We want to build a powered walking frame, an exoskeleton that an elderly person wears at home and on short dry-weather walks. Day clinics and home-care services would buy it, about 40 a year. It should help the hips swing the legs. If the wearer topples forwards, backwards or sideways, it must keep them off the floor and hold them until someone comes. Many of these people stop walking because they are afraid of falling, and a soft landing doesn't cure that.

Wearers are 165 to 175 cm tall and up to 80 kg, up to 300 mm across at the waist. They keep their own shoes on, up to 95 mm wide at the ball and 70 at the heel. Give each hip 24 N m of steady help at 150 degrees a second, and 45 N m at peak. I want two hours of walking on a charge, from a 24 V system averaging 60 W. Stay under 750 mm wide when walking, because of doorways, and under 17 kg with the battery. After a fall it must bear the full weight of wearer and frame, and whatever holds the body must take twice the wearer's weight. A carer puts it on someone who is seated, and the wearer must be able to sit on a chair in it. If the power dies, the legs must still swing. The fall protection mustn't go off while the frame is being carried or put on.

This is a premium product: soundness comes before price, but at this volume we can't bury money in tooling. We have a general engineering shop with machining, sheet metal, welding, printing, sewing and assembly, and the usual outside firms for castings, mouldings, gears, heat treatment, finishing and electronics.

The designer's answer:

**What a fall asks of the frame**

An 80 kg wearer and a frame of about 15 kg weigh 95 × 9.81 = 932 N. If one support grips the floor and takes everything, it sees about 1,000 N along its length. If two share and skid, each takes half, say 500 N straight up. I add 250 N sideways at the floor. The harness must take twice the wearer, 1,570 N. Over four anchors that is about 400 N each.

**Props to the floor, at four corners**

An airbag softens a fall but leaves the wearer on the floor. Balancing with powered legs needs driven knees and ankles, and fails with its controller. I choose spring-driven struts that hang stowed from the waist and shoot to the floor. Two would leave a side or the back open, so there is one at each corner of the waist band. Each leans 22 degrees, in a plane 31 degrees off the walking direction. Fully out, the tips stand 547 mm ahead and behind and 368 mm to each side.

The stowed tips hang about 425 mm above the floor. One sliding stage could cover that, but its mouth, with the latch, would hang at the knee. Two stages, of 120 and 336 mm, keep the catch and solenoid within 210 mm of the strut's top, near the hip. The price is a second sliding joint with its own play.

**Making a telescopic strut stiff enough**

Socket, sleeve and rod are drawn 7075-T6 tube: 40 × 2, 32 × 1.5 and 24 × 2. Fully out, the strut is 1,077 mm long. With 250 N across the tip, the rod sees 250 × 0.551 = 138 N m at the sleeve's mouth. A window leaves it a section modulus of about 500 mm³, so about 275 MPa against a yield near 500. The sleeve sees 250 × 0.867 = 217 N m at the socket's mouth. Overlaps of 80 and 60 mm leave only 49 and 34 mm between the middles of ring and bush, so these moments become forces of about 4 to 5 kN on the acetal rings and bushes, which are tapered so that a bent strut does not ride on their edges.

A pawl at each mouth drops into windows 12 mm apart, with one step of 24 mm on the sleeve, so the strut locks within a step of where it meets the ground. 1,000 N on a 5 mm tooth and a 1.5 mm wall is 133 MPa. One long spring pushes with 22 N cocked and about 6 N fully out. I estimate 0.15 s to the floor, to be tested. Polyurethane rings end each stroke.

**A hip drive that fits a doorway**

A motor in line with the hip would start at the bracket, 160 mm from the middle. With 109 mm of motor and about 100 mm of gears and shaft, it reaches 369 mm a side, or 804 mm across with the band at its widest. So the motor stands upright and a bevel pair turns the corner. A worm would turn it too, but at this ratio it would drag or lock with the power off.

The gears are a 2:1 bevel pair and two 4:1 planetary stages, 32:1 in all. At 150 degrees a second the motor turns at 800 rpm and gives 0.85 N m: 0.85 × 32 × 0.88 = 24 N m. At peak, 1.6 × 32 × 0.88 = 45 N m, from a NEMA 23 stepper servo that holds 2.2. Lifting a 10 kg share of the leg at the cuff, 185 mm below the hip, takes 14 N m at 50 degrees, where the help ends.

At peak each second-stage planet passes 11.25 / 0.0072 / 3 = 520 N, about 260 MPa in an 8 mm wide tooth of case-hardened 16MnCr5. The output key bears at 6,000 N / 24 mm² = 250 MPa in the 7075 crank, whose clamped hub shares the load. The middle of the lifted leg hangs 152 mm inboard of the main bearing. With 20.5 mm between the two output bearings, 98 N there puts about 830 N on a 6805.

**Legs that follow the wearer**

Knees and ankles are free pivots with stops, as the brief asks for help only at the hip. The thigh bar is 7075, 25 × 12 mm with lightening slots. 45 N m on the 783 mm³ left at a slot is 57 MPa. Spare holes in the ankle link lengthen the shank by 14 or 28 mm. The foot plate ends just ahead of the ball of the foot, so the shoe's toe can bend.

**A waist ring that opens round a seated person**

The band is a ring of plates and milled corners, hinged at the back, with a front gate and one hand pin. Rows of holes 11 mm apart set it to 288, 310, 332 or 354 mm inside. To sit, the wearer pulls the lock pins and swings the struts 60 degrees out. The hips then reach 85 degrees. Two leg loops carry the body after a fall; the belt carries no weight.

**Making forty a year**

No mould pays. Flat plates are laser cut, and the foot plates and cuffs are also bent. Corners, brackets and gear cases are milled, with the bores of each shaft cut in one set-up. Shafts are turned, suns and planets hobbed, and the ring gears shaped. The box and button pods are sintered PA12, which takes bosses and ribs for nothing. Motors, drives, bevel gears, bearings, batteries, solenoids and buckles are bought.

**Power, release and leads**

A 25.2 V, 176 Wh pack sits in the back box with two drives and the controller board. A balance sensor releases the struts on lean and rate. A ball switch is a second channel, for slow slumps. A second balance sensor, with a processor and trigger circuit of its own, is a third, for a controller that has failed. Arming takes a button press, and a safety pin blocks each catch during carrying and dressing. The leads leave through grommets, dip under the rear corners and have slack at each hinge they cross. The main switch, stop and arming leads have unlike plugs, so they cannot be swapped.

A 25.9 V, 7.8 Wh reserve battery is glued in above the main one, and takes over the release circuit if a fuse blows. Firing all four struts takes 12 A for half a second, or 0.04 Wh. The circuit itself draws 12 W at most, so the reserve lasts 7.8 / 12 = 0.65 hours, time to reach a chair while the buzzer sounds. A solenoid whose own fuse has blown is dead on either battery, so the board tests those four fuses with a trickle of current, and refuses to arm if one is blown.

**Assembly and service**

Each half of the band is built with its drive, leg and two struts, then pinned to the back plate. The box follows, then the lid and harness. The width screws lie beside the box, so a fitter resets the band with nothing else removed.

**Check against the brief**

- Hip help: not shown. The sums reach 24 N m at 150 degrees a second with nothing to spare, and 45 N m at peak, on an assumed gear efficiency of 88%. That and the warm motor's torque at 800 rpm have to be measured; if they fall short, a stronger motor must go in.
- Running time: met by calculation, 176 / 60 = 2.9 hours on a 24 V system. The 60 W average is to be measured.
- Width: met, 608 mm, and 674 with the band at its widest.
- Mass: I aim for 13 kg, but the pieces add up to about 15. The thicker struts must fit in the 2 kg left under 17; to be weighed.
- Waist: met, 330 mm between the harness bobbins at the widest setting.
- Shoes: met, about 105 mm clear at the ball. At the heel the ankle pin stands 40 mm from the middle, against a 35 mm half width.
- Stature: to be tried on wearers. The thigh length is fixed, and each step of shank length lifts the strut tips 14 mm. At the longest they end 28 mm above the floor with the wearer upright, so catching a fall must be worked out for that setting too, and the struts lengthened if it fails.
- Dressing while seated: the band opens about 360 mm wide, to be tried with a carer.
- Sitting: possible with limits, but cover against a fall meanwhile is missed. The frame is 608 mm wide at the hips and about 880 across the swung-out struts, so the chair must have no arms; the buyer has still to be asked whether that will do. The hip stops 5 degrees short of a right angle, and the box stands 83 mm behind the back plate, so the wearer sits forward. Swung out, the struts point sideways and guard neither front nor back while the wearer sits down or stands up; a way to clear thighs and chair that keeps this cover has to be worked out, and may move the strut mounts.
- Dead power: the gears turn backward freely, drag to be tested. The struts cannot fire without power, so a buzzer warns of a low battery. A fuse blows with no warning beforehand, so the reserve battery takes over the release circuit and its sensors, and each solenoid's own fuse is checked before arming; both are to be tested.
- Unwanted release: blocked by pin and arming button while carried or put on; to be tested.
- Twice the wearer's weight: open. The anchors are sized for even shares of 400 N, but a leaning wearer may hang from two, at 785 N each. Bobbins, plates and loops have to be worked out for that, then load tested.
- Bearing wearer and frame: missed on a slippery floor, otherwise to be tested. The plain sections hold the load cases above, but margins are thin at the tubes' window corners and groove floors and where the strut head's fin meets its cup: I estimate peaks of 430 to 500 MPa there, against a yield near 500. A landing at twice the weight on a slippery floor, friction about 0.1, is estimated to bend a rod for good. Rods, sleeves, sockets and strut heads must get thicker sections, worked out for that landing with a factor of 1.5 against yield; they will weigh more and reach the floor later.
- Catching a fall: to be tested on a dummy. Sideways is the narrow case: release must come by 5 degrees of lean, and I estimate that 7 is the last that holds with the struts as drawn; heavier ones will lower it, so their springs and buffers must get stronger to keep it there. The ball switch misses a fast topple, so if the controller fails, the second balance sensor fires the struts at the same limits. It does not know the hips' angles and may take a stoop for a fall; false releases are to be tested.
- Holding until help comes: the pawls lock without power, but nothing here shows how long a wearer can safely hang in the leg loops. A clinician must set that time before release, and the loops must change if it is too short.
- Price: not costed. Nothing needs a mould.

The model that follows does not yet have the stronger struts, with their springs and buffers, or the cover while sitting down and standing up. Both hold up its release: nobody should walk in the frame before they are in it, and before they, the reserve battery, the fuse check, the second trigger and the harness have passed their tests.

design.py (build123d, millimetres) builds the pieces and their assembly, and ends with product, the parts list, where each made piece names the folder of its shop programs. Its other words: bodies: what moves as one, the first standing still; joins: how the copies of a body hold; joints: a tree, each at 0 in the pose drawn; stops: copies that meet at the end of a range; couples: gears, screws, belts and cables; followers: pushed along until they touch; springs: their two ends; cables: drawn only; order: each copy with the way it comes from, and how far; show: about six seconds of the product at work; carries: the load of its use; yearly: how many are made in a year; spec: the ratings, loads, sizes and flows of such a product; drives: what moves each axis; tools: tool points with their payload; balances: it walks, flies, swims or balances. Part 1 of 4:

FILE: design.py
"""Fall-prevention walking exoskeleton: two driven hips, free knees and ankles, four spring struts.

The wearer faces -y, so the left leg is at +x. Copies are numbered left first; struts front left, front right, rear left, rear right.
"""

import math
from functools import cache

from build123d import *


# ---- Axes
ANKLE_Z, SHANK_L, THIGH_L = 40, 445, 420
KNEE_Z = ANKLE_Z + SHANK_L
HIP_Z = KNEE_Z + THIGH_L
HIP_RANGE, KNEE_RANGE, ANKLE_RANGE = (-25, 85), (0, 120), (-40, 45)  # flexion and toes down are positive; the ankle's stops lie beyond the wearer's own
HIP_OVERRUN = 2  # from the range's ends to the hard stops
HIP_ASSIST = 50  # the drives give no torque past this flexion, where the cuff is still over 30 from the front strut

# ---- Fits and fasteners; screws in tapped metal go in with medium thread lock
SLIP, PRESS, BOND, LEAD_IN = 0.02, 0.04, 0.1, 0.5
SEAT, GROUND_SEAT = 0.01, 0.009  # a shaft is so much over its bearing (k5), and a bore so much under its bearing or small pin (N7)
PIN_FIT = 0.02  # a hole is reamed so much under a dowel of 5 or 6
CLEAR = {3: 3.4, 4: 4.5, 5: 5.5, 6: 6.6, 8: 9}
PITCH = {3: 0.5, 4: 0.7, 5: 0.8, 6: 1, 8: 1.25, 10: 1.5}
CSK = {3: 6.72, 4: 8.96, 5: 11.2, 6: 13.44, 8: 17.92}  # heads to ISO 10642
BEARINGS = {"698": (8, 19, 6), "6900": (10, 22, 6), "6903": (17, 30, 7), "6805": (25, 37, 7)}

# ---- Waist band: its two sides swing open on the back plate; the front plate is a gate on the left side, and one hand pin locks the ring
BAND_Z, BAND_H, BAND_T, BAND_X = 970, 50, 8, 152
BAND_Y, SIDE_END = 140, 116
PLATE_W, PLATE_HOLES, KNUCKLE_X = 220, (146, 28), 115
PLATE_T, LEAF_T, LEAF_SLOT, LEAF_EDGE, LEAF_TIP = 4, 6, 14, 7, 6
LEAF_H = PLATE_HOLES[1] + 2 * LEAF_EDGE
WIDTH_STEP, LEAF_ROWS = 11, 6  # the leaves' holes set the band to 288, 310, 332 or 354 inside
BACK_HOLES, BACK_SLOT = (PLATE_HOLES[0] + 4 * WIDTH_STEP, PLATE_HOLES[1]), (40, 86)  # the back plate's screws lie beside the box, where a key reaches them
KNUCKLE_R, TONGUE_H, TONGUE_PLAY, SHOULDER_PLAY, HEEL, SWING = 8, 30, 0.2, 0.5, (9, 7), 30
HINGE_PIN, HINGE_HOLE = 6, 6.1
CORNER_TURN, ARM_T, CORNER_T, CORNER_END, CORNER_WINDOW = 24, 10, 7, 82, (97, 20)
CORNER_HOLES = [(y, z) for y in (90, 108) for z in (-16, 16)]
HANGER_W, HANGER_FILLET, BRACKET_W = (66, 44), 20, 60
HANGER_HOLES = [(side * y, z) for side in (-1, 1) for y, z in ((16, -23), (18, 15))]  # from the hip axis
HANGER_WINDOWS = [(-4, 28), (46, 38), (90, 24)]  # height above the hip axis and diameter
PAD = (64, 48, 15)

# ---- Harness: a belt in two halves and two leg loops, which carry the wearer when the struts carry the band
WEB_W, WEB_T, FOLD_R, BELT_R, LOOP_R = 38, 2, 2, 40, 15
WEB_SQUEEZE, SEAM_L, SEAM_GAP, EYE_L, EYE_BEND = 0.5, 57, 0.2, 8, (4, 30)  # clamped webbing, and the sewn eyes with their box stitch
BELT_Y, BELT_BAR_X, BELT_TAIL = 122, 49, 65
LOOP_BACK, LOOP_FRONT, LOOP_X, LOOP_BAR_X, LOOP_TAIL, RISER_BEND = 117, 107, 4, 27, 180, 135
ANCHOR_Y, ANCHOR_LAP, BELT_WASHER = 25, 30, (28, 2)
BOBBIN_STEM, BOBBIN_D, BOBBIN_HEAD = 10, 13, (22, 3)
ANCHOR_T, ANCHOR_EYE, ANCHOR_PLAY, ANCHOR_SLOT, ANCHOR_BAR, ANCHOR_EDGE = 4, 16, 1.5, (15, 20), 6, 4
BUCKLE, BUCKLE_SOCKET, BUCKLE_TONGUE, BUCKLE_PRONG = (46, 11), 44, 20, 30

# ---- Back box; its x runs across, y up and z backward
BOX_W, BOX_H, BOX_R = 176, 245, 26
BOX_D, BOX_WALL, BOX_FOOT, BOX_HOLES = 80, 1.5, 3, (56, 28)
BOX_SPLIT = BOX_D - BOX_R
BOX_DOUBLER = (85, 4)  # height and thickness of the wall round the foot
LID_HOLES = [(x, y) for x in (-78, 78) for y in (62, 212)]
LID_SEAT, LID_LIP, LID_SCREW_HOLE, BOSS_D = 5, 3, 4, 11
GROMMET_AT, GROMMET_D, GROMMET_BORE = (24, 40), 20, 16
TIE_X, TIE, SADDLE = 77, (15.4, 17.8, 3.6), (10, 18.3, 8)  # strain relief inside each grommet
LEAD_OUT, LEAD_Z, LEAD_PITCH, CLIP_Y = 4.5, BAND_Z - 7, 3.5, 26  # two leads along the hanger
BUNDLE_OUT, BUNDLE_Y, BUNDLE_LOW = 16, 66, BAND_Z - 18  # the clip that takes all leads behind the motor
BUNDLE_TURN, BUNDLE_DROP, BUNDLE_DIP = 112, 32, [(143, 140), (BAND_X + BUNDLE_OUT, 112)]  # it turns down beside the box, and dips under the rear corner
LANES = {"motor": (2.5, -3.5), "encoder": (-3.5, -3.5), "front strut": (4.5, 2), "rear strut": (0.5, 3), "button": (-3.5, 3)}  # up and out from the bundle's middle
CHASSIS_Y, CHASSIS_Z, CHASSIS, CHASSIS_HOLES, CHASSIS_WINDOW = 98, 9, (130, 96, 3), (120, 52), (40, 62)
DRIVER, DRIVER_X, DRIVER_HOLES, DRIVER_FLANGE = (50, 86, 21), 30, 78, 3
BOARD, BOARD_HOLES, SPACER_L = (140, 84, 1.6), (60, 76), 26
BOARD_Z = CHASSIS_Z + CHASSIS[2] + SPACER_L
EDGE_PLUGS = {"signal": 13, "rear strut": 27, "power": 39, "front strut": 51}  # each side of the board's middle
TOP_PLUGS = {"battery": (-44, 30), "reserve": (44, 30), "main switch": (-16, 12), "arming": (0, -22), "stop": (-5, 12)}
BATTERY, BATTERY_Y, BATTERY_Z, BATTERY_PAD, RIB_T = (134, 70, 40), 186, 10, (100, 50, 20), 2.5
PAD_SQUEEZE = 5
RESERVE, RESERVE_Y, RESERVE_Z = (94, 15, 34), BATTERY_Y + BATTERY[1] / 2 + 0.3 + RIB_T, 14  # the reserve battery lies on the cradle's upper rib
MAIN_SWITCH_AT, JACK_AT = (-36, 22), (36, 22)
VENTS, VENT, VENT_ROWS = 9, (3, 16), (48, 136)
POD, POD_Y, POD_Z, POD_HOLES, POD_BORE, POD_TOP, POD_FLOOR = (30, 38, 31), 60, 1005, 29, 21, 3, 2  # ahead of each motor, under the wearer's hand

# ---- Hip drive; x is measured from the middle of the robot, heights from the hip axis
MOTOR_X, MOTOR_Z, MOTOR_W, MOTOR_L, MOTOR_FRONT, ENCODER_L = 190, 79, 57, 86, 16, 23
MOTOR_HOLES, MOTOR_PILOT, MOTOR_SHAFT, MOTOR_SHAFT_L, MOTOR_EAR = 47.14, 38.1, 8, 20, 5  # NEMA 23 face
CASE_W, CASE_CHAMFER, CASE_TOP, CASE_END = 58, 11, 53, 236
CASE_FILLET = 5  # the cutter's radius
NECK_D, NECK_H, FLANGE_CHAMFER = 42, 7, 5
SPIGOT_D, SPIGOT_L, FLANGE_FLOOR, FLANGE_SCREW_R, SET_SCREW_Z = 26, 24.5, 10, 16, 68
INPUT_BEARING_Z, HUB_D, HUB_Z = (32, 48), 17, (55.5, 75)
BEVEL_M, PINION_TEETH, WHEEL_TEETH, BEVEL_FACE = 1.25, 16, 32, 7
BEVEL_PIN, BEVEL_SHIM, HUB_CLEAR, KEY_HOLE, BACK_RELIEF, OUT_RELIEF = 3, 0.5, 19.5, 5, 16, 34
UNDERCUT_D, UNDERCUT_X, NECK_WALL, NECK_FLOOR, FLANGE_GROOVE = 53, (-17, 11), 2.5, 29.5, (42, 54.4)  # lightening
HOUSING_GROOVE, SHAFT_GROOVE = (31.4, 1.3), (16.2, 1.1)  # DIN 472 and DIN 471
PINION_FRONT, PINION_PIN, WHEEL_FRONT, WHEEL_BACK, WHEEL_PIN = 14.5, 25, 8, 21, 16.5  # from the apex
MODULE, SUN_TEETH, RING_TEETH, GEAR_W, BACKLASH, END_GAP = 0.8, 18, 54, 8, 0.06, 0.3
PLANET_TEETH = (RING_TEETH - SUN_TEETH) // 2
ORBIT = MODULE * (SUN_TEETH + PLANET_TEETH) / 2
STAGE_RATIO, BEVEL_RATIO = 1 + RING_TEETH / SUN_TEETH, WHEEL_TEETH / PINION_TEETH
RING_TIP_D, RING_D, RING_FLANGE, RING_RECESS, TIE_R = 42, 50, 5, (48, 2.5), 29
CAVITY_D, PARTITION_D, PARTITION_X, PARTITION_T = 45, 48, 203, 7
CARRIER_FLATS = 14.5  # from the axis, on the output shaft's flange
CARRIER_D, CARRIER_T, SUN_HEX, PLANET_PIN, BUSH_BORE, BUSH_D = 40, 5, 10, 6, 6.03, 8
BACK_BEARING_X = MOTOR_X - WHEEL_BACK - BEARINGS["698"][2]
STAGE1_X = PARTITION_X + PARTITION_T + END_GAP
CARRIER_X = STAGE1_X + GEAR_W + END_GAP
STAGE2_X = CARRIER_X + CARRIER_T + END_GAP
OUTPUT_X = STAGE2_X + GEAR_W + END_GAP
OUT_CASE_X = CASE_END + RING_FLANGE
MOUNT_X, MOUNT_D, MOUNT_T = 266, 62, 5
MAIN_BEARING_X, END_BEARING_X, SEAL_X, OUT_SPIGOT_D, OUT_SPIGOT_L = 241.5, 262, 270.5, 36, 9.5
MOUNT_HOLES, MOUNT_BORE = [(y, z) for y in (-24, 24) for z in (-10, 0, 10)], (8, 4.5)
SHAFT_D, SHAFT_END = 15, 304
SHAFT_END_BORE, CARRIER_WINDOW = (10, 11), (13, 10)  # lightening: diameter and depth, radius and diameter
KEY, KEY_L, KEY_SEAT, KEY_HUB = 5, 12, 3, 2.3  # DIN 6885 B
BRACKET_TOP, BRACKET_BOTTOM, BRACKET_T, BRACKET_INNER_T = 27, -45, 10, 8
BRACKET_WINDOW, BRACKET_INNER_W = 38, 48
STOP_PIN, HIP_STOP_PIN, HIP_STOP_R, CRANK_LOBE_R = 6, 8, 25, 8
CRANK_X, CRANK_T, CRANK_TOP, CRANK_BAR = 276.5, 12, 20, (-77, -57)
CRANK_OUTER_R, CRANK_INNER_R, CRANK_CHAMFER = 10, 5, 8
CRANK_W, CRANK_FOOT, CRANK_FOOT_T, CRANK_LIP = 40, -100, 8, 3
EAR_W, EAR_SHOULDER, PINCH_Z, SLIT, CRANK_BORE, CRANK_POCKET = 20, 7.5, 13.5, 1.5, (15, 98), (-43.5, 22, 10)
CRANK_SCREW_Z = (-68, -90)

# ---- Legs
BAR_T, BOSS_R, THIGH_X, SHANK_X, SHANK_END = 12, 24, 156, 143, 68
BAR_W, KNEE_STOP_R, STOP_DEPTH = 25, 17, 4.5
THIGH_SLOTS, SHANK_SLOTS = [(30, 118, 18), (126, 204, 18), (256, 318, 16)], [(-135, -30, 18), (-238, -143, 18), (-355, -305, 16), (-410, -375, 16)]  # ends from the knee, and width
PIVOT_D, PIVOT_THREAD, PIVOT_HEAD, PIVOT_PLAY, PIVOT_BUSH, PIVOT_FLATS = 14, 10, 22, 0.2, 16, 19
PIVOT_BORE, PIVOT_WEB = 9, 4  # lightening
KNEE_SEAT_D, KNEE_EYE_T = 23, 11.4  # the thrust washer's seat is faced to within 0.05 from the bar's outer side, so the plate's own thickness does not set the knee's play
KNEE_HEAD_T, KNEE_PIN_END, ANKLE_HEAD_T, ANKLE_PIN_END = 3, 184, 10, 126
LINK_X, LINK_T, LINK_SCREW_Z = 145, 5, (120, 190)
LINK_W, LINK_R, LINK_TOP, LINK_STEP, ANKLE_STOP_R, ANKLE_PEG = 18, 14, 228, 14, 18.5, 10
CUFF_Z, CUFF_H, CUFF_T, CUFF_R, CUFF_END, CUFF_TAB, CUFF_SCREW_Z = 720, 46, 4, 25, 38, -40, (10, -20)
CUFF_SLOTS, CUFF_SLOT, CUFF_SLOT_PITCH, CUFF_SLOT_X = 6, (6, 30), 14.7, 93
CUFF_Y, CUFF_PAD = -80, (56, 40, 4)
STRAP_X, STRAP_W, STRAP_H, STRAP_Z, STRAP_DIP = 93, 126, 43, 692, 12
STRAP_R, STRAP_SIDE, STRAP_LAP, TAPE = 32, 95, 93, (88, 30, 2)  # 540 round as drawn
STRAP_SCREWS = [(y, CUFF_Z - 5) for y in (-7, 7)]  # into the thigh bar
FOOT_X, FOOT_W, TREAD_T, FOOT_T, INSOLE_T, FOOT_BEND_R = 86, 116, 2, 3, 8, 4
TOE_Y, HEEL_Y = -150, 70  # the plate ends just ahead of the ball of the foot, and leaves the shoe's toe free to bend
SOLE_R, LUG_R, RIM_H, RIM_R, TREAD_W = 4, 27, 16, 4, 106
FOOT_WINDOW, FOOT_WINDOW_X, FOOT_WINDOW_Y = (154, 40), 24, -33  # a pair under the arch
ARCH_W, ARCH_TILT, ARCH_Z, INSTEP_H, TOE_H = 25, 30, 22, 73, 64
INSTEP_Y, TOE_STRAP_Y, HEEL_STRAP_Y, HEEL_H = -50, -120, 46, 66
ARCH_END, ARCH_TAIL, RIVET_PITCH, RIVET_HOLE, STRAP_CLAMP = 12, 65, 13, 4.1, (12, 2)  # the tail is folded back over so many degrees of the arch
TAB_W, TAB_TOP, TAB_SLOT, TAB_FOLD = 36, 10, (-1, 3), 4  # along the strap, from its rivets' height

# ---- Struts; lengths run down from the head's top, and x points to the latch
STRUT_LEAN, STRUT_TURN, STRUT_Z = 22, 31, 1005  # 12 degrees outward as seen from the front; 19 fore and aft
SOCKET_D, SLEEVE_D, SHIN_D, TIP_D = 40, 32, 21.6, 32
ROD_D, SHIN_TOP = 24, 430  # the rod is full size where it slides and is bent most; its shin is turned down
SOCKET_END, SLEEVE_END, ROD_END, TIP_FLANGE, TIP_PAD = 210, 406, 608, 3, 10
SOCKET_NECK, SOCKET_TAPER = 38.4, (114, 124)  # the socket is full size where the extended sleeve bears in it; its neck is turned down
BORES = {SOCKET_D: 36, SLEEVE_D: 29, ROD_D: 20}
RING_PLAY, BUSH_PLAY, COLLAR_WALL = 0.4, 0.3, 1.5  # the plays take up the scatter of drawn tube
SINK, OVERTRAVEL = 2.5, 4  # how far a stage, and the tip, can be pushed in past the cocked place
HEAD_H, HEAD_TOP, HEAD_WALL, HEAD_PAD, HEAD_SCREW_S = 38, 4, 2, 23.9, 18
SWIVEL_AT, STRUT_OUT, FIN_T, FIN_H = (6, 20), 62, 16, 32  # a strut's upright pin from the knuckle, and the head's top from that pin
STRUT_SWING, SWIVEL_PIN, SWIVEL_HOLE, SWIVEL_R, FORK_ROOT = 60, 8, 8.1, 8.5, 36  # each strut swings out sideways, for sitting
LOCK_R, LOCK_EDGE, LOCK_GRIP, SWING_STOP_R, SWING_STOP_HEAD = 21, 7, 45, 11.5, 7
FIN_NECK, FIN_FOOT = 30, 9
LATCH_TURN, FOOT_PIN, FOOT_PIN_L, FOOT_PIN_Z, SCREW_PASS = 50, 3, 22, 6, 4.2
PLUG_BORE, PLUG_WEB = 15, 1.5  # lightening
TUBE_TOP = HEAD_TOP + OVERTRAVEL
GUIDE_LAND, GUIDE_L, GUIDE_SEAT, GUIDE_SLIT = 13, 7, 0.5, 2  # a guide ring bears on the land at its tube's end, and its rib lies in the seat below
RING_EASE, BUSH_EASE = (0.15, 10), (0.2, 10)  # depth and length of the tapers that keep a bent strut off the edges of its rings and bushes
BUFFER_T, BUFFERS, BUFFER_GIVE = 10, {SLEEVE_D: 3, ROD_D: 2}, 7.5  # the grooves run on further than each buffer can give
RACK_PITCH, WINDOW, WINDOW_R, SLEEVE_TEETH, ROD_TEETH = 12, (8, 7), 1.6, 10, 28
SLEEVE_STROKE, ROD_STROKE = SLEEVE_TEETH * RACK_PITCH, ROD_TEETH * RACK_PITCH
GROOVE_W, GROOVE_DEPTH, GUIDE_SCREW_Z, GUIDE_ANGLE, DOG = 3, 1, 9, 45, (2.5, 2)
COLLAR_H, LIP_H, LIP_PLAY, CHEEK, SPINE_W = 14, 2, 1.4, 5.4, 14  # the collars that carry the pawls
LEVER_T, LEVER_PLAY, LEVER_PIN, LEVER_HOLE, LEVER_OUT, EAR_OUT = 5, 0.4, 3, 3.15, 5.5, 15.5  # out from the outer tube
PAWL_Z, PAWL_REACH, PAWL_GAP, PAWL_LIFT, BITE = 4, 16, 2, 10, 1.5
CATCH_Z, CATCH_REACH, CATCH_LIFT, CATCH_BITE, CATCH_WINDOW, CATCH_WINDOW_W = 14, 23, 18, 1.4, (21, 43), 6
SPRING_ARM, SPRING_NOTCH, LEVER_SPRING_D, LEVER_SPRING_WIRE = 7, (6.2, 1.2), 4, 0.5
SOLENOID_D, SOLENOID_L, SOLENOID_OUT, SOLENOID_WALL, SOLENOID_STROKE, TAIL_T = 20, 40, 39, (46, 52), 3.5, 5
SAFETY_PIN, SAFETY_HOLE, SAFETY_AT, SAFETY_PARK, SAFETY_EARS = 4, 4.1, (38, 11.8), (33, 36), (7.5, 42.5)  # a pin under the catch's tail
COVER_T, COVER_PLAY, COVER_RING = 1.5, 0.3, 3
PLUG_L, SPRING_SEAT, SPRING_D, SPRING_WIRE, SPRING_GUIDE, SPRING_GUIDE_TAP = 14, 10, 14, 1, (8, 4, 485), 13
SPRING_COILS, SPRING_FREE, LEVER_SPRING_COILS, LEVER_SPRING_FREE = 125, 1200, 10, 15
STRUT_REACH = ROD_END + TIP_FLANGE + TIP_PAD + SLEEVE_STROKE + ROD_STROKE
SPRING_L = ROD_END - SPRING_SEAT - HEAD_TOP
LEVER_SPRING_L = CATCH_Z - PAWL_Z + 2 * SPRING_NOTCH[1]

UP = (Align.CENTER, Align.CENTER, Align.MIN)
DOWN = (Align.CENTER, Align.CENTER, Align.MAX)


# ---- Sketches and features that several pieces share
def polar(r, degrees):
    return r * math.cos(math.radians(degrees)), r * math.sin(math.radians(degrees))


def corners(w, h):
    return [(x * w / 2, y * h / 2) for x in (-1, 1) for y in (-1, 1)]


def barrel(d, z0, z1, mode=Mode.ADD, at=(0, 0)):
    """A round boss, or a bore, along z."""
    with Locations((*at, z0)):
        Cylinder(d / 2, z1 - z0, align=UP, mode=mode)


def block(x, y, z, mode=Mode.ADD):
    with Locations((x[0], y[0], z[0])):
        Box(x[1] - x[0], y[1] - y[0], z[1] - z[0], align=Align.MIN, mode=mode)


def holes(plane, points, d, depth, sink=0):
    """Holes from a face inward; sink is the diameter of a 90 degree countersink."""
    with Locations(plane), Locations(*points):
        Cylinder(d / 2, depth, align=DOWN, mode=Mode.SUBTRACT)
        if sink:
            Cone(d / 2, sink / 2, (sink - d) / 2, align=DOWN, mode=Mode.SUBTRACT)


def rims(part, *circles):
    """The round edges about the z axis, each given as (diameter, z)."""
    return [e for e in part.edges().filter_by(GeomType.CIRCLE) for d, z in circles if abs(2 * e.radius - d) < 1e-3 and (e.arc_center - Vector(0, 0, z)).length < 1e-3]


def at_points(sketch, *points):
    return [v for v in sketch.vertices() if any(math.dist((v.X, v.Y), p) < 1e-3 for p in points)]


def outline(points, plane=Plane.XY):
    """A polygon; a corner given as (x, y, radius) is rounded."""
    with BuildSketch() as sketch:
        with BuildLine():
            Polyline([p[:2] for p in points], close=True)
        make_face()
        for p in points:
            if len(p) > 2:
                fillet(at_points(sketch, p[:2]), p[2])
    return plane * sketch.sketch


def octagon(w, corner, z):
    with BuildSketch(Plane.XY.offset(z)) as sketch:
        Rectangle(w, w)
        chamfer(sketch.vertices(), corner)
    return sketch.sketch


def strip(start, heading, runs, t):
    """The section of a bent strip. A run is a length, or (inside radius, degrees) of a bend, positive to the left; start lies on the right face."""
    with BuildSketch() as sketch:
        with BuildLine():
            ends = []
            for inset in (0, t):
                way = heading
                here = first = Vector(start) + Vector(polar(inset, way + 90))
                for run in runs:
                    if isinstance(run, tuple):
                        r = run[0] + t - inset if run[1] > 0 else -run[0] - inset
                        centre = here + Vector(polar(r, way + 90))
                        arc = [centre + Vector(polar(r, way - 90 + run[1] * k)) for k in (0, 0.5, 1)]
                        ThreePointArc(*arc)
                        here, way = arc[-1], way + run[1]
                    else:
                        Line(here, here := here + Vector(polar(run, way)))
                ends.append((first, here))
            for a, b in zip(*ends):
                Line(a, b)
        make_face()
    return sketch.sketch


def arc_slot(plane, r, middle, sweep, pin, play):
    """The slot in which a stop pin swings through sweep degrees."""
    sweep -= math.degrees(play / r)
    with BuildSketch(plane) as sketch:
        SlotArc(Edge.make_three_point_arc(*[polar(r, middle + sweep * k) for k in (-0.5, 0, 0.5)]), pin + play)
    return sketch.sketch


def half_tooth(r, teeth, module, backlash):
    """Half the angle, in degrees, that a 20 degree involute tooth fills at radius r."""
    pitch_r, pressure = module * teeth / 2, math.radians(20)
    roll = math.acos(min(1, pitch_r * math.cos(pressure) / r))
    return math.degrees((math.pi * module / 2 - backlash) / (2 * pitch_r) + math.tan(pressure) - pressure - math.tan(roll) + roll)


def toothed(teeth, root_d, tip_d, backlash, z, phase=0):
    """A spur outline with a tooth at phase degrees."""
    low = max(root_d / 2, MODULE * teeth / 2 * math.cos(math.radians(20)))
    flank = [(r, half_tooth(r, teeth, MODULE, backlash)) for r in (low, (low + tip_d / 2) / 2, tip_d / 2)]
    with BuildSketch(Plane.XY.offset(z)) as sketch:
        with BuildLine():
            for k in range(teeth):
                mid, foot, land = phase + k * 360 / teeth, flank[0][1], flank[-1][1]
                for side in (-1, 1):
                    ThreePointArc(*[polar(r, mid + side * a) for r, a in flank])
                    if low > root_d / 2:
                        Line(polar(root_d / 2, mid + side * foot), polar(low, mid + side * foot))
                ThreePointArc(*[polar(tip_d / 2, mid + a) for a in (-land, 0, land)])
                ThreePointArc(*[polar(root_d / 2, mid + a) for a in (foot, 180 / teeth, 360 / teeth - foot)])
        make_face()
    return sketch.sketch


def spur(teeth, z):
    return toothed(teeth, MODULE * (teeth - 2.5), MODULE * (teeth + 2), BACKLASH, z)


def ring_teeth(z):
    return toothed(RING_TEETH, RING_TIP_D, MODULE * (RING_TEETH + 2.5), -BACKLASH, z, 180 / RING_TEETH)


# ---- Standard parts
@cache
def cap_screw(d, length):  # ISO 4762
    head, key = {3: (5.5, 2.5), 4: (7, 3), 6: (10, 5)}[d]
    with BuildPart() as part:
        barrel(head, 0, d)
        barrel(d, -length, 0)
        with BuildSketch(Plane.XY.offset(d)):
            RegularPolygon(key / 2, 6, major_radius=False)
        extrude(amount=-0.6 * d, mode=Mode.SUBTRACT)
    return part.part


@cache
def button_screw(d, length):  # ISO 7380
    head, high, key = {3: (5.7, 1.65, 2), 4: (7.6, 2.2, 2.5), 5: (9.5, 2.75, 3), 6: (10.5, 3.3, 4), 8: (14, 4.4, 5)}[d]
    with BuildPart() as part:
        with BuildSketch(Plane.XZ):
            with BuildLine():
                Polyline((0.2 * head, high), (0, high), (0, -length), (d / 2, -length), (d / 2, 0), (head / 2, 0), (head / 2, 0.15 * high))
                RadiusArc((head / 2, 0.15 * high), (0.2 * head, high), -0.6 * head)
            make_face()
        revolve(axis=Axis.Z)
        with BuildSketch(Plane.XY.offset(high)):
            RegularPolygon(key / 2, 6, major_radius=False)
        extrude(amount=-0.6 * high, mode=Mode.SUBTRACT)
    return part.part


@cache
def sunk_screw(d, length):  # ISO 10642
    with BuildPart() as part:
        Cone(d / 2, CSK[d] / 2, (CSK[d] - d) / 2, align=DOWN)
        barrel(d, -length, 0)
        with BuildSketch():
            RegularPolygon(0.32 * d, 6, major_radius=False)
        extrude(amount=-0.44 * d, mode=Mode.SUBTRACT)
    return part.part


@cache
def set_screw(d, length):  # ISO 4026
    with BuildPart() as part:
        barrel(d, -length, 0)
        with BuildSketch():
            RegularPolygon(d / 4, 6, major_radius=False)
        extrude(amount=-d / 2, mode=Mode.SUBTRACT)
    return part.part


def make_guide_screw():  # its head seats on the collar, and so sets the dog's depth
    with BuildPart() as part:
        barrel(7, 0, 4)
        barrel(4, DOG[1] - 10, 0)
        barrel(DOG[0], -10, 0)
        with BuildSketch(Plane.XY.offset(4)):
            RegularPolygon(1.5, 6, major_radius=False)
        extrude(amount=-2.4, mode=Mode.SUBTRACT)
    return part.part


@cache
def nut(d, flats, high, collar=0):
    with BuildPart() as part:
        with BuildSketch():
            RegularPolygon(flats / 2, 6, major_radius=False)
        extrude(amount=high)
        if collar:
            barrel(0.94 * flats, high, high + collar)
        barrel(d, 0, high + collar, Mode.SUBTRACT)
    return part.part


def locknut(d):  # ISO 7040
    return nut(d, *{5: (8, 4.7, 1.5), 6: (10, 5.2, 1.8), 10: (16, 8.4, 3)}[d])


def tube(bore, outside, z0, z1):
    barrel(outside, z0, z1)
    barrel(bore, z0, z1, Mode.SUBTRACT)


@cache
def ring(bore, outside, length, z=0):
    """A washer, plain bush or insert."""
    with BuildPart() as part:
        tube(bore, outside, z, z + length)
    return part.part


@cache
def dowel(d, length):  # ISO 2338, or ISO 8734 if hardened
    with BuildPart() as part:
        barrel(d, 0, length)
        chamfer(part.edges().filter_by(GeomType.CIRCLE), d / 10)
    return part.part


def inner_ring(number):
    bore, outside, width = BEARINGS[number]
    return ring(bore, bore + 0.32 * (outside - bore), width)


def outer_ring(number):
    bore, outside, width = BEARINGS[number]
    return ring(bore + 0.32 * (outside - bore) + 0.6, outside, width)


@cache
def circlip(bore, outside, t):  # DIN 471 and DIN 472
    with BuildPart() as part:
        add(ring(bore, outside, t))
        block((0, outside), (-1.5, 1.5), (0, t), Mode.SUBTRACT)
    return part.part


def make_shaft_seal():  # DIN 3760
    with BuildPart() as part:
        revolve(outline([(15, 0), (15, 5), (10, 5), (8.5, 2), (8.5, 1.2), (10, 1.2), (11, 3.6), (13.6, 3.6), (13.6, 0)], Plane.XZ), Axis.Z)
    return part.part


def make_key():
    with BuildPart() as part:
        Box(KEY, KEY, KEY_L, align=(Align.MIN, Align.CENTER, Align.CENTER))
    return part.part


def flanged_bush(length):
    with BuildPart() as part:
        barrel(PIVOT_HEAD, -1, 0)
        barrel(PIVOT_BUSH, 0, length - 1)
        barrel(PIVOT_D, -1, length, Mode.SUBTRACT)
    return part.part


def make_strap_rivet():
    grip = FOOT_T + WEB_T - WEB_SQUEEZE + STRAP_CLAMP[1]
    with BuildPart() as part:
        with BuildSketch(Plane.XZ):
            with BuildLine():
                Polyline((3.5, 0), (2, 0), (2, -grip), (3.5, -grip))
                RadiusArc((3.5, -grip), (0, -grip - 2.4), 3.8)
                Line((0, -grip - 2.4), (0, 2.4))
                RadiusArc((0, 2.4), (3.5, 0), 3.8)
            make_face()
        revolve(axis=Axis.Z)
    return part.part


# ---- Waist; leaves and webbing are alike above and below the band's middle, so each serves both sides
BAND_MID, KNUCKLE_Y = BAND_Z + BAND_H / 2, BAND_Y - KNUCKLE_R
LEAF_HOLES = [(BACK_HOLES[0] / 2 - KNUCKLE_X - n * WIDTH_STEP, k * PLATE_HOLES[1] / 2) for n in range(LEAF_ROWS) for k in (-1, 1)]
LEAF_END, LEAF_SHOULDER = LEAF_HOLES[-1][0] - LEAF_TIP, -KNUCKLE_R - SHOULDER_PLAY
FIN_ANGLE = 90 + CORNER_TURN - STRUT_TURN
FLANGE_FACE = Plane(Rot(0, 0, CORNER_TURN) * Plane((BAND_X - KNUCKLE_X, -KNUCKLE_Y, 0), (0, -1, 0), (-1, 0, 0)).location)
SIDE_HOLES = {  # in a waist side, from the band's middle
    "hanger": [(y, z + HIP_Z - BAND_MID) for y, z in HANGER_HOLES],
    "corner": [(end * y, z) for end in (-1, 1) for y, z in CORNER_HOLES],
    "pod": [(end * POD_Y + k * POD_HOLES / 2, POD_Z - POD[2] / 2 - BAND_MID) for end in (-1, 1) for k in (-1, 1)],
    "anchor": [(end * ANCHOR_Y, 0) for end in (-1, 1)]}


def make_waist_side():  # z = 0 is its inner face; its hanger reaches down to the hip bracket
    top, hip, wide, narrow = BAND_H / 2, HIP_Z - BAND_MID, HANGER_W[0] / 2, HANGER_W[1] / 2
    half = [(SIDE_END, top), (SIDE_END, -top), (wide, -top, HANGER_FILLET), (wide, hip + 11, 30), (narrow, hip + BRACKET_BOTTOM, 6)]
    inside = Plane((0, 0, 0), (-1, 0, 0), (0, 0, -1))
    with BuildPart() as part:
        extrude(outline([(-y, *rest) for y, *rest in half] + half[::-1]), BAND_T, dir=(0, 0, 1))
        for z, d in HANGER_WINDOWS:
            holes(inside, [(0, hip + z)], d, BAND_T)
        for row, d in (("hanger", 6), ("corner", 5), ("pod", 3)):
            holes(inside, SIDE_HOLES[row], CLEAR[d], BAND_T, CSK[d])
        holes(inside, SIDE_HOLES["anchor"], 6, BAND_T)
    return part.part


def turned(x, y, degrees):
    return tuple(Vector(x, y).rotate(Axis.Z, degrees))[:2]


def on_corner(x, y):
    """Where a point of the band's plan lies on a corner."""
    return turned(x - KNUCKLE_X, y - KNUCKLE_Y, CORNER_TURN)


def on_fork(out, across, swung=0):
    """Where a point of a strut's fin lies on a corner; it is given from the upright pin."""
    x, y = turned(out, across, FIN_ANGLE - swung)
    return SWIVEL_AT[0] + x, SWIVEL_AT[1] + y


def swing_slot():
    return arc_slot(Plane((*SWIVEL_AT, 0)), SWING_STOP_R, FIN_ANGLE - STRUT_SWING / 2, STRUT_SWING, SWING_STOP_HEAD, 0.2)


def make_waist_corner():  # joins a side to a leaf and carries a strut; the origin is on the knuckle, y points outward
    r, back, outer = KNUCKLE_R, KNUCKLE_R - ARM_T, BAND_X + CORNER_T
    cos, sin = polar(1, CORNER_TURN)
    shoulder = ((back * cos - SIDE_END + KNUCKLE_Y) / sin, back)
    brow = ((outer - KNUCKLE_X - r * sin) / cos, r)
    middle, half = polar(LOCK_R, STRUT_SWING / 2)
    rim = [(*on_fork(middle + LOCK_EDGE, across, STRUT_SWING / 2), LOCK_EDGE) for across in (half + 10, -half - 3)]
    fork = [(0, r), (*on_fork(-2, SWIVEL_R), SWIVEL_R), *rim, (FORK_ROOT, r)]
    (x0, y0, _), (x1, y1, _), eye = *fork[1:3], SWIVEL_AT[1] + SWIVEL_R
    relief = [(-r, y0), (x0, y0), (x0 + (x1 - x0) * (eye - y0) / (y1 - y0), eye, SWIVEL_R), (SWIVEL_AT[0] + 5, eye, SWIVEL_R), (FORK_ROOT - 2, r, 10),
              (brow[0], r), (brow[0], BAND_H), (-r, BAND_H)]
    with BuildPart() as part:
        with BuildSketch() as sketch:
            Circle(r)
            add(outline([(0, r), (0, -r), (HEEL[0] + 2, -r, 2), (HEEL[0] + 8, back, 6.5), shoulder, on_corner(BAND_X, SIDE_END), on_corner(BAND_X, CORNER_END), on_corner(outer, CORNER_END), brow]))
            add(outline(fork))
            fillet(at_points(sketch, fork[0], fork[-1]), 6.5)
        extrude(amount=BAND_H / 2, both=True)
        # knuckle: the floor of its gap stops the leaf, shut and open
        block((-r, HEEL[0]), (-r, r), (-(TONGUE_H + TONGUE_PLAY) / 2, (TONGUE_H + TONGUE_PLAY) / 2), Mode.SUBTRACT)
        holes(Plane.XY.offset(BAND_H / 2), [(0, 0)], HINGE_HOLE, BAND_H, HINGE_HOLE + 2 * LEAD_IN)
        # fork: the strut's fin swings between its two lugs; the lower one is cut back for the cuff of a seated wearer
        block((-r, brow[0]), (r, BAND_H), (-(FIN_H + TONGUE_PLAY) / 2, (FIN_H + TONGUE_PLAY) / 2), Mode.SUBTRACT)
        extrude(outline(relief), BAND_H / 2, dir=(0, 0, -1), mode=Mode.SUBTRACT)
        holes(Plane.XY.offset(BAND_H / 2), [SWIVEL_AT], SWIVEL_HOLE, BAND_H)
        # upper lug: a lock hole for walking, one for sitting, and a slot for the stop screw's head
        holes(Plane.XY.offset(BAND_H / 2), [on_fork(LOCK_R, 0, swung) for swung in (0, STRUT_SWING)], HINGE_HOLE, BAND_H / 2)
        extrude(swing_slot(), BAND_H / 2, dir=(0, 0, 1), mode=Mode.SUBTRACT)
        # flange on the waist side
        holes(FLANGE_FACE, [(-y, z) for y, z in CORNER_HOLES], 5, CORNER_T)
        holes(FLANGE_FACE, [(-CORNER_WINDOW[0], 0)], CORNER_WINDOW[1], CORNER_T)
    return part.part


def make_mirrored_waist_corner():
    return mirrored(make_waist_corner(), Plane.XY)


def make_waist_leaf():  # lies behind a cross plate; the origin is on the knuckle
    r, inner, reach = KNUCKLE_R, KNUCKLE_R - LEAF_T, HEEL[0]
    cos, sin = polar(1, SWING - CORNER_TURN)
    shut = [turned(reach, y, -CORNER_TURN) for y in (-HEEL[1], 0)]
    swung = [polar(reach, SWING - CORNER_TURN), ((reach - r * sin) / cos, r)]
    with BuildPart() as part:
        extrude(outline([(LEAF_END, r), (LEAF_END, inner), (-11, inner, 6.5), (-4, -6.5, 5), *shut, *swung]), LEAF_H / 2, both=True)
        for side in (-1, 1):
            block((LEAF_SHOULDER, 2 * r), (-2 * r, r), sorted((side * TONGUE_H / 2, side * BAND_H / 2)), Mode.SUBTRACT)
        holes(Plane.XY.offset(TONGUE_H / 2), [(0, 0)], HINGE_HOLE, TONGUE_H)
        face = Plane((0, r, 0), (1, 0, 0), (0, 1, 0))
        holes(face, LEAF_HOLES, 6, LEAF_T)
        with BuildSketch(face):
            with Locations((LEAF_END, 0)):
                SlotOverall(2 * (-3 * r - LEAF_END), LEAF_SLOT)
        extrude(amount=-LEAF_T, mode=Mode.SUBTRACT)
    return part.part


def clevis_pin(d, groove, width):
    with BuildPart() as part:
        barrel(d + 3, 0, 2)
        barrel(d, -BAND_H - 2.5, 0)
        add(ring(groove, d, width, -BAND_H - 1), mode=Mode.SUBTRACT)
        chamfer(rims(part, (d, -BAND_H - 2.5)), LEAD_IN)
    return part.part


def make_hinge_pin():
    return clevis_pin(HINGE_PIN, 5, 0.75)


def make_swivel_pin():
    return clevis_pin(SWIVEL_PIN, 6, 0.75)


def pin_clip(groove, outside):  # DIN 6799
    with BuildPart() as part:
        add(ring(groove, outside, 0.7))
        block((0, outside), (-0.4 * groove, 0.4 * groove), (0, 0.7), Mode.SUBTRACT)
    return part.part


def make_hinge_clip():
    return pin_clip(5, 11)


def make_swivel_clip():
    return pin_clip(6, 12)


def detent_pin(d, grip):  # a sprung ball beyond its grip keeps it in; the ball is left undrawn
    with BuildPart() as part:
        barrel(d + 3, 0, 4)
        barrel(d, -grip - d, 0)
        chamfer(rims(part, (d, -grip - d)), 1)
        with Locations((2 * d + 2, 0, 2)):  # pull ring
            Torus(2 * d, d / 8)
    return part.part


def make_hand_pin():
    return detent_pin(HINGE_PIN, BAND_H)


def make_lock_pin():
    return detent_pin(HINGE_PIN, LOCK_GRIP)


def cross_plate(screws):
    with BuildPart() as part:
        with BuildSketch():
            RectangleRounded(PLATE_W, BAND_H, 2)
        extrude(amount=PLATE_T)
        holes(Plane.XY.offset(PLATE_T), corners(*screws), CLEAR[6], PLATE_T)
    return part.part


def make_front_plate():
    return cross_plate(PLATE_HOLES)


def make_back_plate():
    with BuildPart() as part:
        add(cross_plate(BACK_HOLES))
        holes(Plane((0, 0, 0), (1, 0, 0), (0, 0, -1)), corners(*BOX_HOLES), CLEAR[5], PLATE_T, CSK[5])
        with BuildSketch():
            with GridLocations(sum(BACK_SLOT), 0, 2, 1):
                SlotOverall(BACK_SLOT[1] - BACK_SLOT[0], LEAF_SLOT)
        extrude(amount=PLATE_T, mode=Mode.SUBTRACT)
    return part.part


def make_waist_pad():
    with BuildPart() as part:
        with BuildSketch():
            RectangleRounded(*PAD[:2], 6)
        extrude(amount=PAD[2])
    return part.part


SIDE_X, FOLD = BAND_X - BAND_T, 2 * (FOLD_R + WEB_T)
BELT_START = (BELT_BAR_X + BELT_TAIL, FOLD - BELT_Y)
BELT_RUNS = [BELT_TAIL, (FOLD_R, 180), SIDE_X - WEB_T - BELT_R - BELT_BAR_X, (BELT_R, 90), BELT_Y - WEB_T - BELT_R + ANCHOR_Y + ANCHOR_LAP]
CLAMPED = WEB_T - WEB_SQUEEZE + BELT_WASHER[1]
BOBBIN_L = CLAMPED + ANCHOR_PLAY + ANCHOR_T + BOBBIN_HEAD[1]
LOOP_SIDE, EYE_Y = SIDE_X - WEB_T, ANCHOR_Y + ANCHOR_SLOT[1]
EYE_COS, EYE_SIN = polar(1, EYE_BEND[1])
EYE_SLANT = (2 * FOLD_R - SEAM_GAP - (2 * EYE_BEND[0] + WEB_T) * (1 - EYE_COS)) / EYE_SIN
SEAM_R, SEAM_FLAT = LOOP_R - SEAM_GAP - WEB_T, LOOP_BACK - WEB_T - LOOP_R - EYE_Y - EYE_L - (2 * EYE_BEND[0] + WEB_T) * EYE_SIN - EYE_SLANT * EYE_COS
LOOP_START = (LOOP_SIDE - WEB_T - LOOP_R - SEAM_L + SEAM_FLAT, LOOP_BACK - 2 * WEB_T - SEAM_GAP)
LOOP_RUNS = [SEAM_L - SEAM_FLAT, (SEAM_R, -90), SEAM_FLAT, (EYE_BEND[0], -EYE_BEND[1]), EYE_SLANT, EYE_BEND, EYE_L, (FOLD_R, 180),
             LOOP_BACK - WEB_T - LOOP_R - EYE_Y, (LOOP_R, 90), LOOP_SIDE - LOOP_X - 2 * (WEB_T + LOOP_R), (LOOP_R, 90),
             LOOP_BACK + LOOP_FRONT - 2 * (WEB_T + LOOP_R), (LOOP_R, 90), LOOP_BAR_X - LOOP_X - WEB_T - LOOP_R, (FOLD_R, 90), LOOP_TAIL]
RISER_R, RISER_FOLD_R = LOOP_R - FOLD + WEB_T, FOLD_R + (WEB_T + SEAM_GAP) / 2
RISER = Pos(LOOP_SIDE - WEB_T - LOOP_R, -EYE_Y - EYE_L) * Rot(0, 0, 90 - RISER_BEND)
RISER_START = tuple((RISER * Pos(-SEAM_L, -RISER_R - WEB_T)).position)[:2]
RISER_RUNS = [SEAM_L, (RISER_R, RISER_BEND), EYE_L, (FOLD_R, -180), EYE_L, (LOOP_R, -RISER_BEND), SEAM_L + EYE_L, (RISER_FOLD_R, -180), SEAM_L + EYE_L]
RISER_BAR = RISER * Pos(FOLD_R - SEAM_L - EYE_L - RISER_FOLD_R, RISER_FOLD_R - LOOP_R) * Rot(0, 0, 180)


def webbing(start, heading, runs):
    with BuildPart() as part:
        extrude(strip(start, heading, runs, WEB_T), WEB_W / 2, both=True)
    return part.part


def make_belt_half():  # 15 kN webbing, clamped to the waist side under two washers; it lies unbuckled, its tail sets the girth, and it carries no weight
    with BuildPart() as part:
        add(webbing(BELT_START, 180, BELT_RUNS))
        holes(Plane.YZ.offset(SIDE_X), SIDE_HOLES["anchor"], BOBBIN_STEM, WEB_T)  # hot punched
    return part.part


def make_leg_loop():  # 15 kN webbing, from a sewn eye on the rear anchor plate under the seat to the riser, 660 to 830 round; it lies unbuckled and swung up inside the band
    return webbing(LOOP_START, 0, LOOP_RUNS)


def make_loop_riser():  # a sewn ring of the same webbing, through the front anchor plate and the loop's buckle
    return webbing(RISER_START, 90 - RISER_BEND, RISER_RUNS)


def make_anchor_plate():  # hangs loose on its bobbin, so the webbing round its bar is always pulled along the weave
    r, w, end = ANCHOR_EYE / 2 + ANCHOR_EDGE, WEB_W / 2 + 1 + ANCHOR_EDGE, ANCHOR_SLOT[1] + ANCHOR_BAR
    with BuildPart() as part:
        with BuildSketch():
            Circle(r)
            add(outline([(0, -r), (ANCHOR_SLOT[0] - 2, -w, 4), (end, -w, 4), (end, w, 4), (ANCHOR_SLOT[0] - 2, w, 4), (0, r)]))
            Circle(ANCHOR_EYE / 2, mode=Mode.SUBTRACT)
            with Locations((sum(ANCHOR_SLOT) / 2, 0)):
                RectangleRounded(ANCHOR_SLOT[1] - ANCHOR_SLOT[0], WEB_W + 2, 1, mode=Mode.SUBTRACT)
        extrude(amount=ANCHOR_T)
    return part.part


def make_belt_washer():
    with BuildPart() as part:
        tube(BOBBIN_STEM + 0.3, BELT_WASHER[0], 0, BELT_WASHER[1])
    return part.part


def make_harness_bobbin():  # its shoulder has pressed the washer into the belt when its stem seats on the waist side
    head, t = BOBBIN_HEAD
    with BuildPart() as part:
        barrel(head, -t, 0)
        barrel(BOBBIN_D, CLAMPED - BOBBIN_L, 0)
        barrel(BOBBIN_STEM, -BOBBIN_L, 0)
        chamfer(rims(part, (head, 0)), 1)
        holes(Plane.XY, [(0, 0)], CLEAR[6], BOBBIN_L, CSK[6])
    return part.part

def buckle_half(length):
    """The origin is on the bar that the webbing goes round; x points to the other half."""
    with BuildSketch(Plane.XZ) as sketch:
        with Locations((-3, 0)):
            RectangleRounded(length + 3, BUCKLE[0], 2.5, align=(Align.MIN, Align.CENTER))
        Rectangle(FOLD + 3, WEB_W + 1, mode=Mode.SUBTRACT)
    extrude(sketch.sketch, BUCKLE[1] / 2, both=True)
    barrel(2 * FOLD_R, -WEB_W / 2 - 1, WEB_W / 2 + 1)


def make_buckle_socket():
    with BuildPart() as part:
        buckle_half(BUCKLE_SOCKET)
        block((BUCKLE_SOCKET - BUCKLE_PRONG - 4, BUCKLE_SOCKET), (-3.5, 3.5), (-20, 20), Mode.SUBTRACT)
        holes(Plane.XZ.offset(BUCKLE[1] / 2), [(22, k * 27) for k in (-1, 1)], 20, BUCKLE[1])  # for finger and thumb
    return part.part


def make_buckle_tongue():  # the prongs' barbs are left undrawn
    with BuildPart() as part:
        buckle_half(BUCKLE_TONGUE)
        for z in (-17, 0, 17):
            block((BUCKLE_TONGUE, BUCKLE_TONGUE + BUCKLE_PRONG), (-3.2, 3.2), (z - 2.7, z + 2.7))
    return part.part


# ---- Back box
BOX_SCREWS = [(x, y + BAND_H / 2) for x, y in corners(*BOX_HOLES)]
CHASSIS_SCREWS = corners(*CHASSIS_HOLES)
DRIVER_SCREWS = corners(2 * DRIVER_X, DRIVER_HOLES)
BOARD_SCREWS = [(x * BOARD_HOLES[0], y * BOARD_HOLES[1] / 2) for x in (-1, 0, 1) for y in (-1, 1)]


@cache
def box_body(inset):
    with BuildPart() as part:
        block((inset - BOX_W / 2, BOX_W / 2 - inset), (inset, BOX_H - inset), (inset, BOX_D - inset))
        fillet(part.edges().filter_by(Axis.Y) + part.edges().group_by(Axis.Y)[-1], BOX_R - inset)
    return part.part


def tie_place(side):
    return Plane((side * TIE_X, *GROMMET_AT), (0, 1, 0), (1, 0, 0)).location


def make_box_shell():
    w, h = BATTERY[0] / 2 + 0.3, BATTERY[1] / 2 + 0.3
    with BuildPart() as part:
        add(box_body(0))
        add(box_body(BOX_WALL), mode=Mode.SUBTRACT)
        split(bisect_by=Plane.XY.offset(BOX_SPLIT), keep=Keep.BOTTOM)
        # foot on the back plate, with its inserts
        block((-52, 52), (2, BAND_H - 2), (-BOX_FOOT, 1))
        block((BOX_R - BOX_W / 2, BOX_W / 2 - BOX_R), (1, BOX_DOUBLER[0]), (1, BOX_DOUBLER[1]))
        for place in BOX_SCREWS:
            barrel(14, 1, CHASSIS_Z, at=place)
        holes(Plane((0, 0, -BOX_FOOT), (-1, 0, 0), (0, 0, -1)), BOX_SCREWS, 6, 10)
        # ribs carry the box's weight down to the foot
        for x in (-BOX_HOLES[0] / 2, BOX_HOLES[0] / 2):
            block((x - RIB_T / 2, x + RIB_T / 2), (BOX_SCREWS[1][1] + 5, BATTERY_Y - h - 1), (1, CHASSIS_Z - 3))
            block((x - RIB_T / 2, x + RIB_T / 2), (BATTERY_Y - h - 1, BATTERY_Y + h + 1), (1, BATTERY_Z))
        # battery cradle
        for side in (-1, 1):
            block((-48, 48), sorted((BATTERY_Y + side * h, BATTERY_Y + side * (h + RIB_T))), (1, BATTERY_Z + 22))
            block(sorted((side * w, side * (BOX_W / 2 - 1))), (BATTERY_Y - 12, BATTERY_Y + 12), (BOX_R - 3, BATTERY_Z + 17))
        # bosses for the chassis and the lid
        for x, y in CHASSIS_SCREWS:
            barrel(BOSS_D - 2, 1, CHASSIS_Z, at=(x, y + CHASSIS_Y))
        holes(Plane((0, CHASSIS_Y, CHASSIS_Z)), CHASSIS_SCREWS, 4, 6)
        for x, y in LID_HOLES:
            barrel(BOSS_D, BOX_SPLIT - 12, BOX_SPLIT, at=(x, y))
            block(sorted((x, math.copysign(BOX_W / 2 - 1, x))), (y - 3, y + 3), (BOX_SPLIT - 12, BOX_SPLIT))
        holes(Plane.XY.offset(BOX_SPLIT), LID_HOLES, 4, 7)
        for side in (-1, 1):
            holes(Plane((side * BOX_W / 2, *GROMMET_AT), z_dir=(side, 0, 0)), [(0, 0)], GROMMET_D, BOX_WALL)
            # saddle, with a slot for the tie that holds the leads
            with Locations((side * TIE_X, 1, GROMMET_AT[1])):
                Box(SADDLE[0], SADDLE[1] - 1, SADDLE[2], align=(Align.CENTER, Align.MIN, Align.CENTER))
            add(tie_place(side) * ring(TIE[0], TIE[1] + 1.6, TIE[2] + 0.8, -TIE[2] / 2 - 0.4), mode=Mode.SUBTRACT)
    return part.part


def make_box_lid():
    face, lip = Plane.XY.offset(BOX_D), BOX_WALL + 0.3
    with BuildPart() as part:
        add(box_body(0))
        add(box_body(BOX_WALL), mode=Mode.SUBTRACT)
        split(bisect_by=Plane.XY.offset(BOX_SPLIT), keep=Keep.TOP)
        # lips locate it in the shell at top and bottom, and along both sides
        for y0, y1, y2 in ((lip, lip + 2, 1), (BOX_H - lip, BOX_H - lip - 2, BOX_H - 1)):
            block((-50, 50), sorted((y0, y1)), (BOX_SPLIT - LID_LIP, BOX_SPLIT + 3))
            block((-50, 50), sorted((y1, y2)), (BOX_SPLIT, BOX_SPLIT + 3))
        for side in (-1, 1):
            x0, x1, x2 = (side * (BOX_W / 2 - inset) for inset in (lip, lip + 2, 1))
            block(sorted((x0, x1)), (80, 195), (BOX_SPLIT - LID_LIP, BOX_SPLIT + 3))
            block(sorted((x1, x2)), (80, 195), (BOX_SPLIT, BOX_SPLIT + 3))
        # screw wells, and the plinth of the battery pad
        for place in LID_HOLES:
            barrel(BOSS_D, BOX_SPLIT, BOX_D, at=place)
        add(box_body(0), mode=Mode.INTERSECT)
        holes(face, LID_HOLES, LID_SCREW_HOLE, BOX_R)
        holes(face, LID_HOLES, 7, BOX_R - LID_SEAT)
        with BuildSketch(Plane((0, BATTERY_Y, BOX_D - 1))):
            Rectangle(*BATTERY_PAD[:2])
            with GridLocations(BATTERY_PAD[0] / 3 - 0.7, 0, 3, 1):
                Rectangle(BATTERY_PAD[0] / 3 - 3, BATTERY_PAD[1] - 5, mode=Mode.SUBTRACT)
        extrude(amount=BATTERY_Z + BATTERY[2] + BATTERY_PAD[2] - PAD_SQUEEZE - BOX_D + 1)
        # main switch, charging socket, vents
        with BuildSketch(face):
            with Locations(MAIN_SWITCH_AT):
                Rectangle(19.2, 12.9)
            with Locations(JACK_AT):
                Circle(4.1)
            with Locations(*[(0, y) for y in VENT_ROWS]), GridLocations(10, 0, VENTS, 1):
                SlotOverall(VENT[1], VENT[0], rotation=90)
        extrude(amount=-BOX_WALL, mode=Mode.SUBTRACT)
    return part.part


def make_chassis():  # carries the drivers and the board; air reaches the drivers' backs through its windows
    with BuildPart() as part:
        with BuildSketch():
            RectangleRounded(*CHASSIS[:2], 4)
            with GridLocations(2 * DRIVER_X, 0, 2, 1):
                RectangleRounded(*CHASSIS_WINDOW, 5, mode=Mode.SUBTRACT)
        extrude(amount=CHASSIS[2])
        holes(Plane.XY.offset(CHASSIS[2]), CHASSIS_SCREWS, CLEAR[3], CHASSIS[2])
        holes(Plane.XY.offset(CHASSIS[2]), DRIVER_SCREWS + BOARD_SCREWS, 3, CHASSIS[2])
    return part.part


def make_controller_board():
    with BuildPart() as part:
        with BuildSketch():
            RectangleRounded(*BOARD[:2], 3)
        extrude(amount=BOARD[2])
        holes(Plane.XY.offset(BOARD[2]), BOARD_SCREWS, 3.2, BOARD[2])
    return part.part


def make_board_spacer():
    with BuildPart() as part:
        with BuildSketch():
            RegularPolygon(2.75, 6, major_radius=False)
        extrude(amount=SPACER_L)
        barrel(3, -5, 0)
        barrel(3, SPACER_L - 8, SPACER_L, Mode.SUBTRACT)
    return part.part


def make_motor_driver():
    w, length, high = DRIVER
    with BuildPart() as part:
        Box(w, length, DRIVER_FLANGE, align=UP)
        Box(w, length - 18, high, align=UP)
        for x in (-15, 15):  # two-row sockets: supply and motor, bus and encoder
            block((x - 9, x + 9), (-length / 2, 0), (DRIVER_FLANGE + 2, high - 4))
        holes(Plane.XY.offset(DRIVER_FLANGE), [(0, -DRIVER_HOLES / 2), (0, DRIVER_HOLES / 2)], CLEAR[3], DRIVER_FLANGE)
    return part.part


def make_battery():
    with BuildPart() as part:
        Box(*BATTERY, align=UP)
        fillet(part.edges().filter_by(Axis.Y), 8)
    return part.part


def make_reserve_battery():  # fires the struts if the main supply fails
    with BuildPart() as part:
        Box(*RESERVE, align=(Align.CENTER, Align.MIN, Align.MIN))
        fillet(part.edges().filter_by(Axis.Y), 3)
    return part.part


def make_battery_pad():  # the lid squeezes it by a quarter onto the battery
    with BuildPart() as part:
        with BuildSketch():
            RectangleRounded(*BATTERY_PAD[:2], 5)
        extrude(amount=BATTERY_PAD[2])
    return part.part


def make_grommet():
    with BuildPart() as part:
        barrel(GROMMET_D + 5, 0, 2)
        barrel(GROMMET_D, -BOX_WALL, 0)
        barrel(GROMMET_D + 2, -BOX_WALL - 2, -BOX_WALL)
        barrel(GROMMET_BORE, -BOX_WALL - 2, 2, Mode.SUBTRACT)
    return part.part


def make_cable_tie():
    with BuildPart() as part:
        tube(*TIE[:2], -TIE[2] / 2, TIE[2] / 2)
        block((TIE[0] / 2, TIE[0] / 2 + 4), (-2.5, 2.5), (-3, 3))
    return part.part


def make_cable_clip():
    with BuildPart() as part:
        block((0, LEAD_OUT + 2.5), (-6, 6), (-5.5, 5.5))
        with BuildSketch(Plane.XZ):
            with Locations((LEAD_OUT, 0)):
                SlotCenterToCenter(LEAD_PITCH, 3.2, rotation=90)
        extrude(amount=6, both=True, mode=Mode.SUBTRACT)
        block((LEAD_OUT, LEAD_OUT + 2.5), (-6, 6), (-1.1, 1.1), Mode.SUBTRACT)
    return part.part


def make_bundle_clip():
    with BuildPart() as part:
        block((0, 2), (-6, 6), (-12, 12))
        block((0, BUNDLE_OUT - TIE[0] / 2), (-3, 3), (-2, 2))
        add(Plane((BUNDLE_OUT, 0, 0), z_dir=(0, 1, 0)) * ring(TIE[0], TIE[0] + 3, 6, -3))
        block((BUNDLE_OUT, 2 * BUNDLE_OUT), (-3, 3), (-1, 1), Mode.SUBTRACT)
    return part.part


def make_main_switch():
    with BuildPart() as part:
        Box(21, 15, 2, align=UP)
        Box(19, 12.7, 11, align=DOWN)
        Box(7.8, 4.8, 17.1, align=DOWN)
        extrude(outline([(-8.3, 2), (8.3, 2), (8.3, 5), (-8.3, 3)], Plane.XZ), 5, both=True)
    return part.part


def make_charging_socket():
    with BuildPart() as part:
        barrel(10, 0, 2)
        barrel(8, -8, 0)
        barrel(6.5, -13, -8)
        barrel(5.6, -7, 2, Mode.SUBTRACT)
    return part.part


def make_button_pod():  # the origin is on its top; x points to the waist side, which closes it
    out, w, high = POD[0] / 2, POD[1] / 2, POD[2]
    with BuildPart() as part:
        extrude(outline([(out, -w), (out, w), (-out, w, 14), (-out, -w, 14)]), high, dir=(0, 0, -1))
        with BuildSketch(Plane.XY.offset(-POD_TOP)):
            with Locations((out, 0)):
                SlotCenterToCenter(2 * out, POD_BORE)
        extrude(amount=POD_TOP + POD_FLOOR - high, mode=Mode.SUBTRACT)
        barrel(16.2, -POD_TOP, 0, Mode.SUBTRACT)  # 16 mm panel hole
        barrel(8, -high, -POD_TOP, Mode.SUBTRACT)  # for the lead and its plug
        holes(Plane.YZ.offset(out), [(k * POD_HOLES / 2, -high / 2) for k in (-1, 1)], 4, 8)
    return part.part


def make_arming_button():  # its face lies below its bezel, and lights while the struts are armed
    with BuildPart() as part:
        barrel(14, -24, -10)
        barrel(16, -10, 0)
        barrel(20, 0, 3)
        chamfer(rims(part, (20, 3)), 1)
        barrel(14, 1.5, 3, Mode.SUBTRACT)
    return part.part


def make_stop_button():
    with BuildPart() as part:
        barrel(14, -24, -10)
        barrel(16, -10, 0)
        barrel(20, 0, 8)
        barrel(28, 8, 17)
        fillet(rims(part, (28, 17)), 5)
    return part.part


# ---- Hip drive: motor, bevel pair, two planetary stages
FLANGE_H = MOTOR_Z - CASE_TOP
FLANGE_SCREWS = [polar(FLANGE_SCREW_R, 45 + 90 * k) for k in range(4)]
TIE_SCREWS = [polar(TIE_R, 45 + 90 * k) for k in range(4)]
PLANETS = [polar(ORBIT, 120 * k) for k in range(3)]
HIP_STOP_ANGLE, HIP_SWEEP = sum(HIP_RANGE) / 2, HIP_RANGE[1] - HIP_RANGE[0] + 2 * HIP_OVERRUN
HIP_SLOT_END = polar(HIP_STOP_R, HIP_SWEEP / 2 - 90)
SUN_STEPS = [x - STAGE1_X for x in (BACK_BEARING_X + END_GAP, MOTOR_X - WHEEL_FRONT, PARTITION_X + BEARINGS["6900"][2])]
SUN_SEATS = [(BEARINGS[number][0] + GROUND_SEAT, *SUN_STEPS[k:k + 2]) for k, number in enumerate(("698", "6900"))]
OUTPUT_SEATS = [BEARINGS[number][1] - SEAT for number in ("6805", "6903")]
KEY_X = CRANK_X + CRANK_T / 2
CHAMFER_END = THIGH_X + BAR_T + CRANK_FOOT_T + CRANK_INNER_R + CRANK_CHAMFER + 2 - CRANK_X
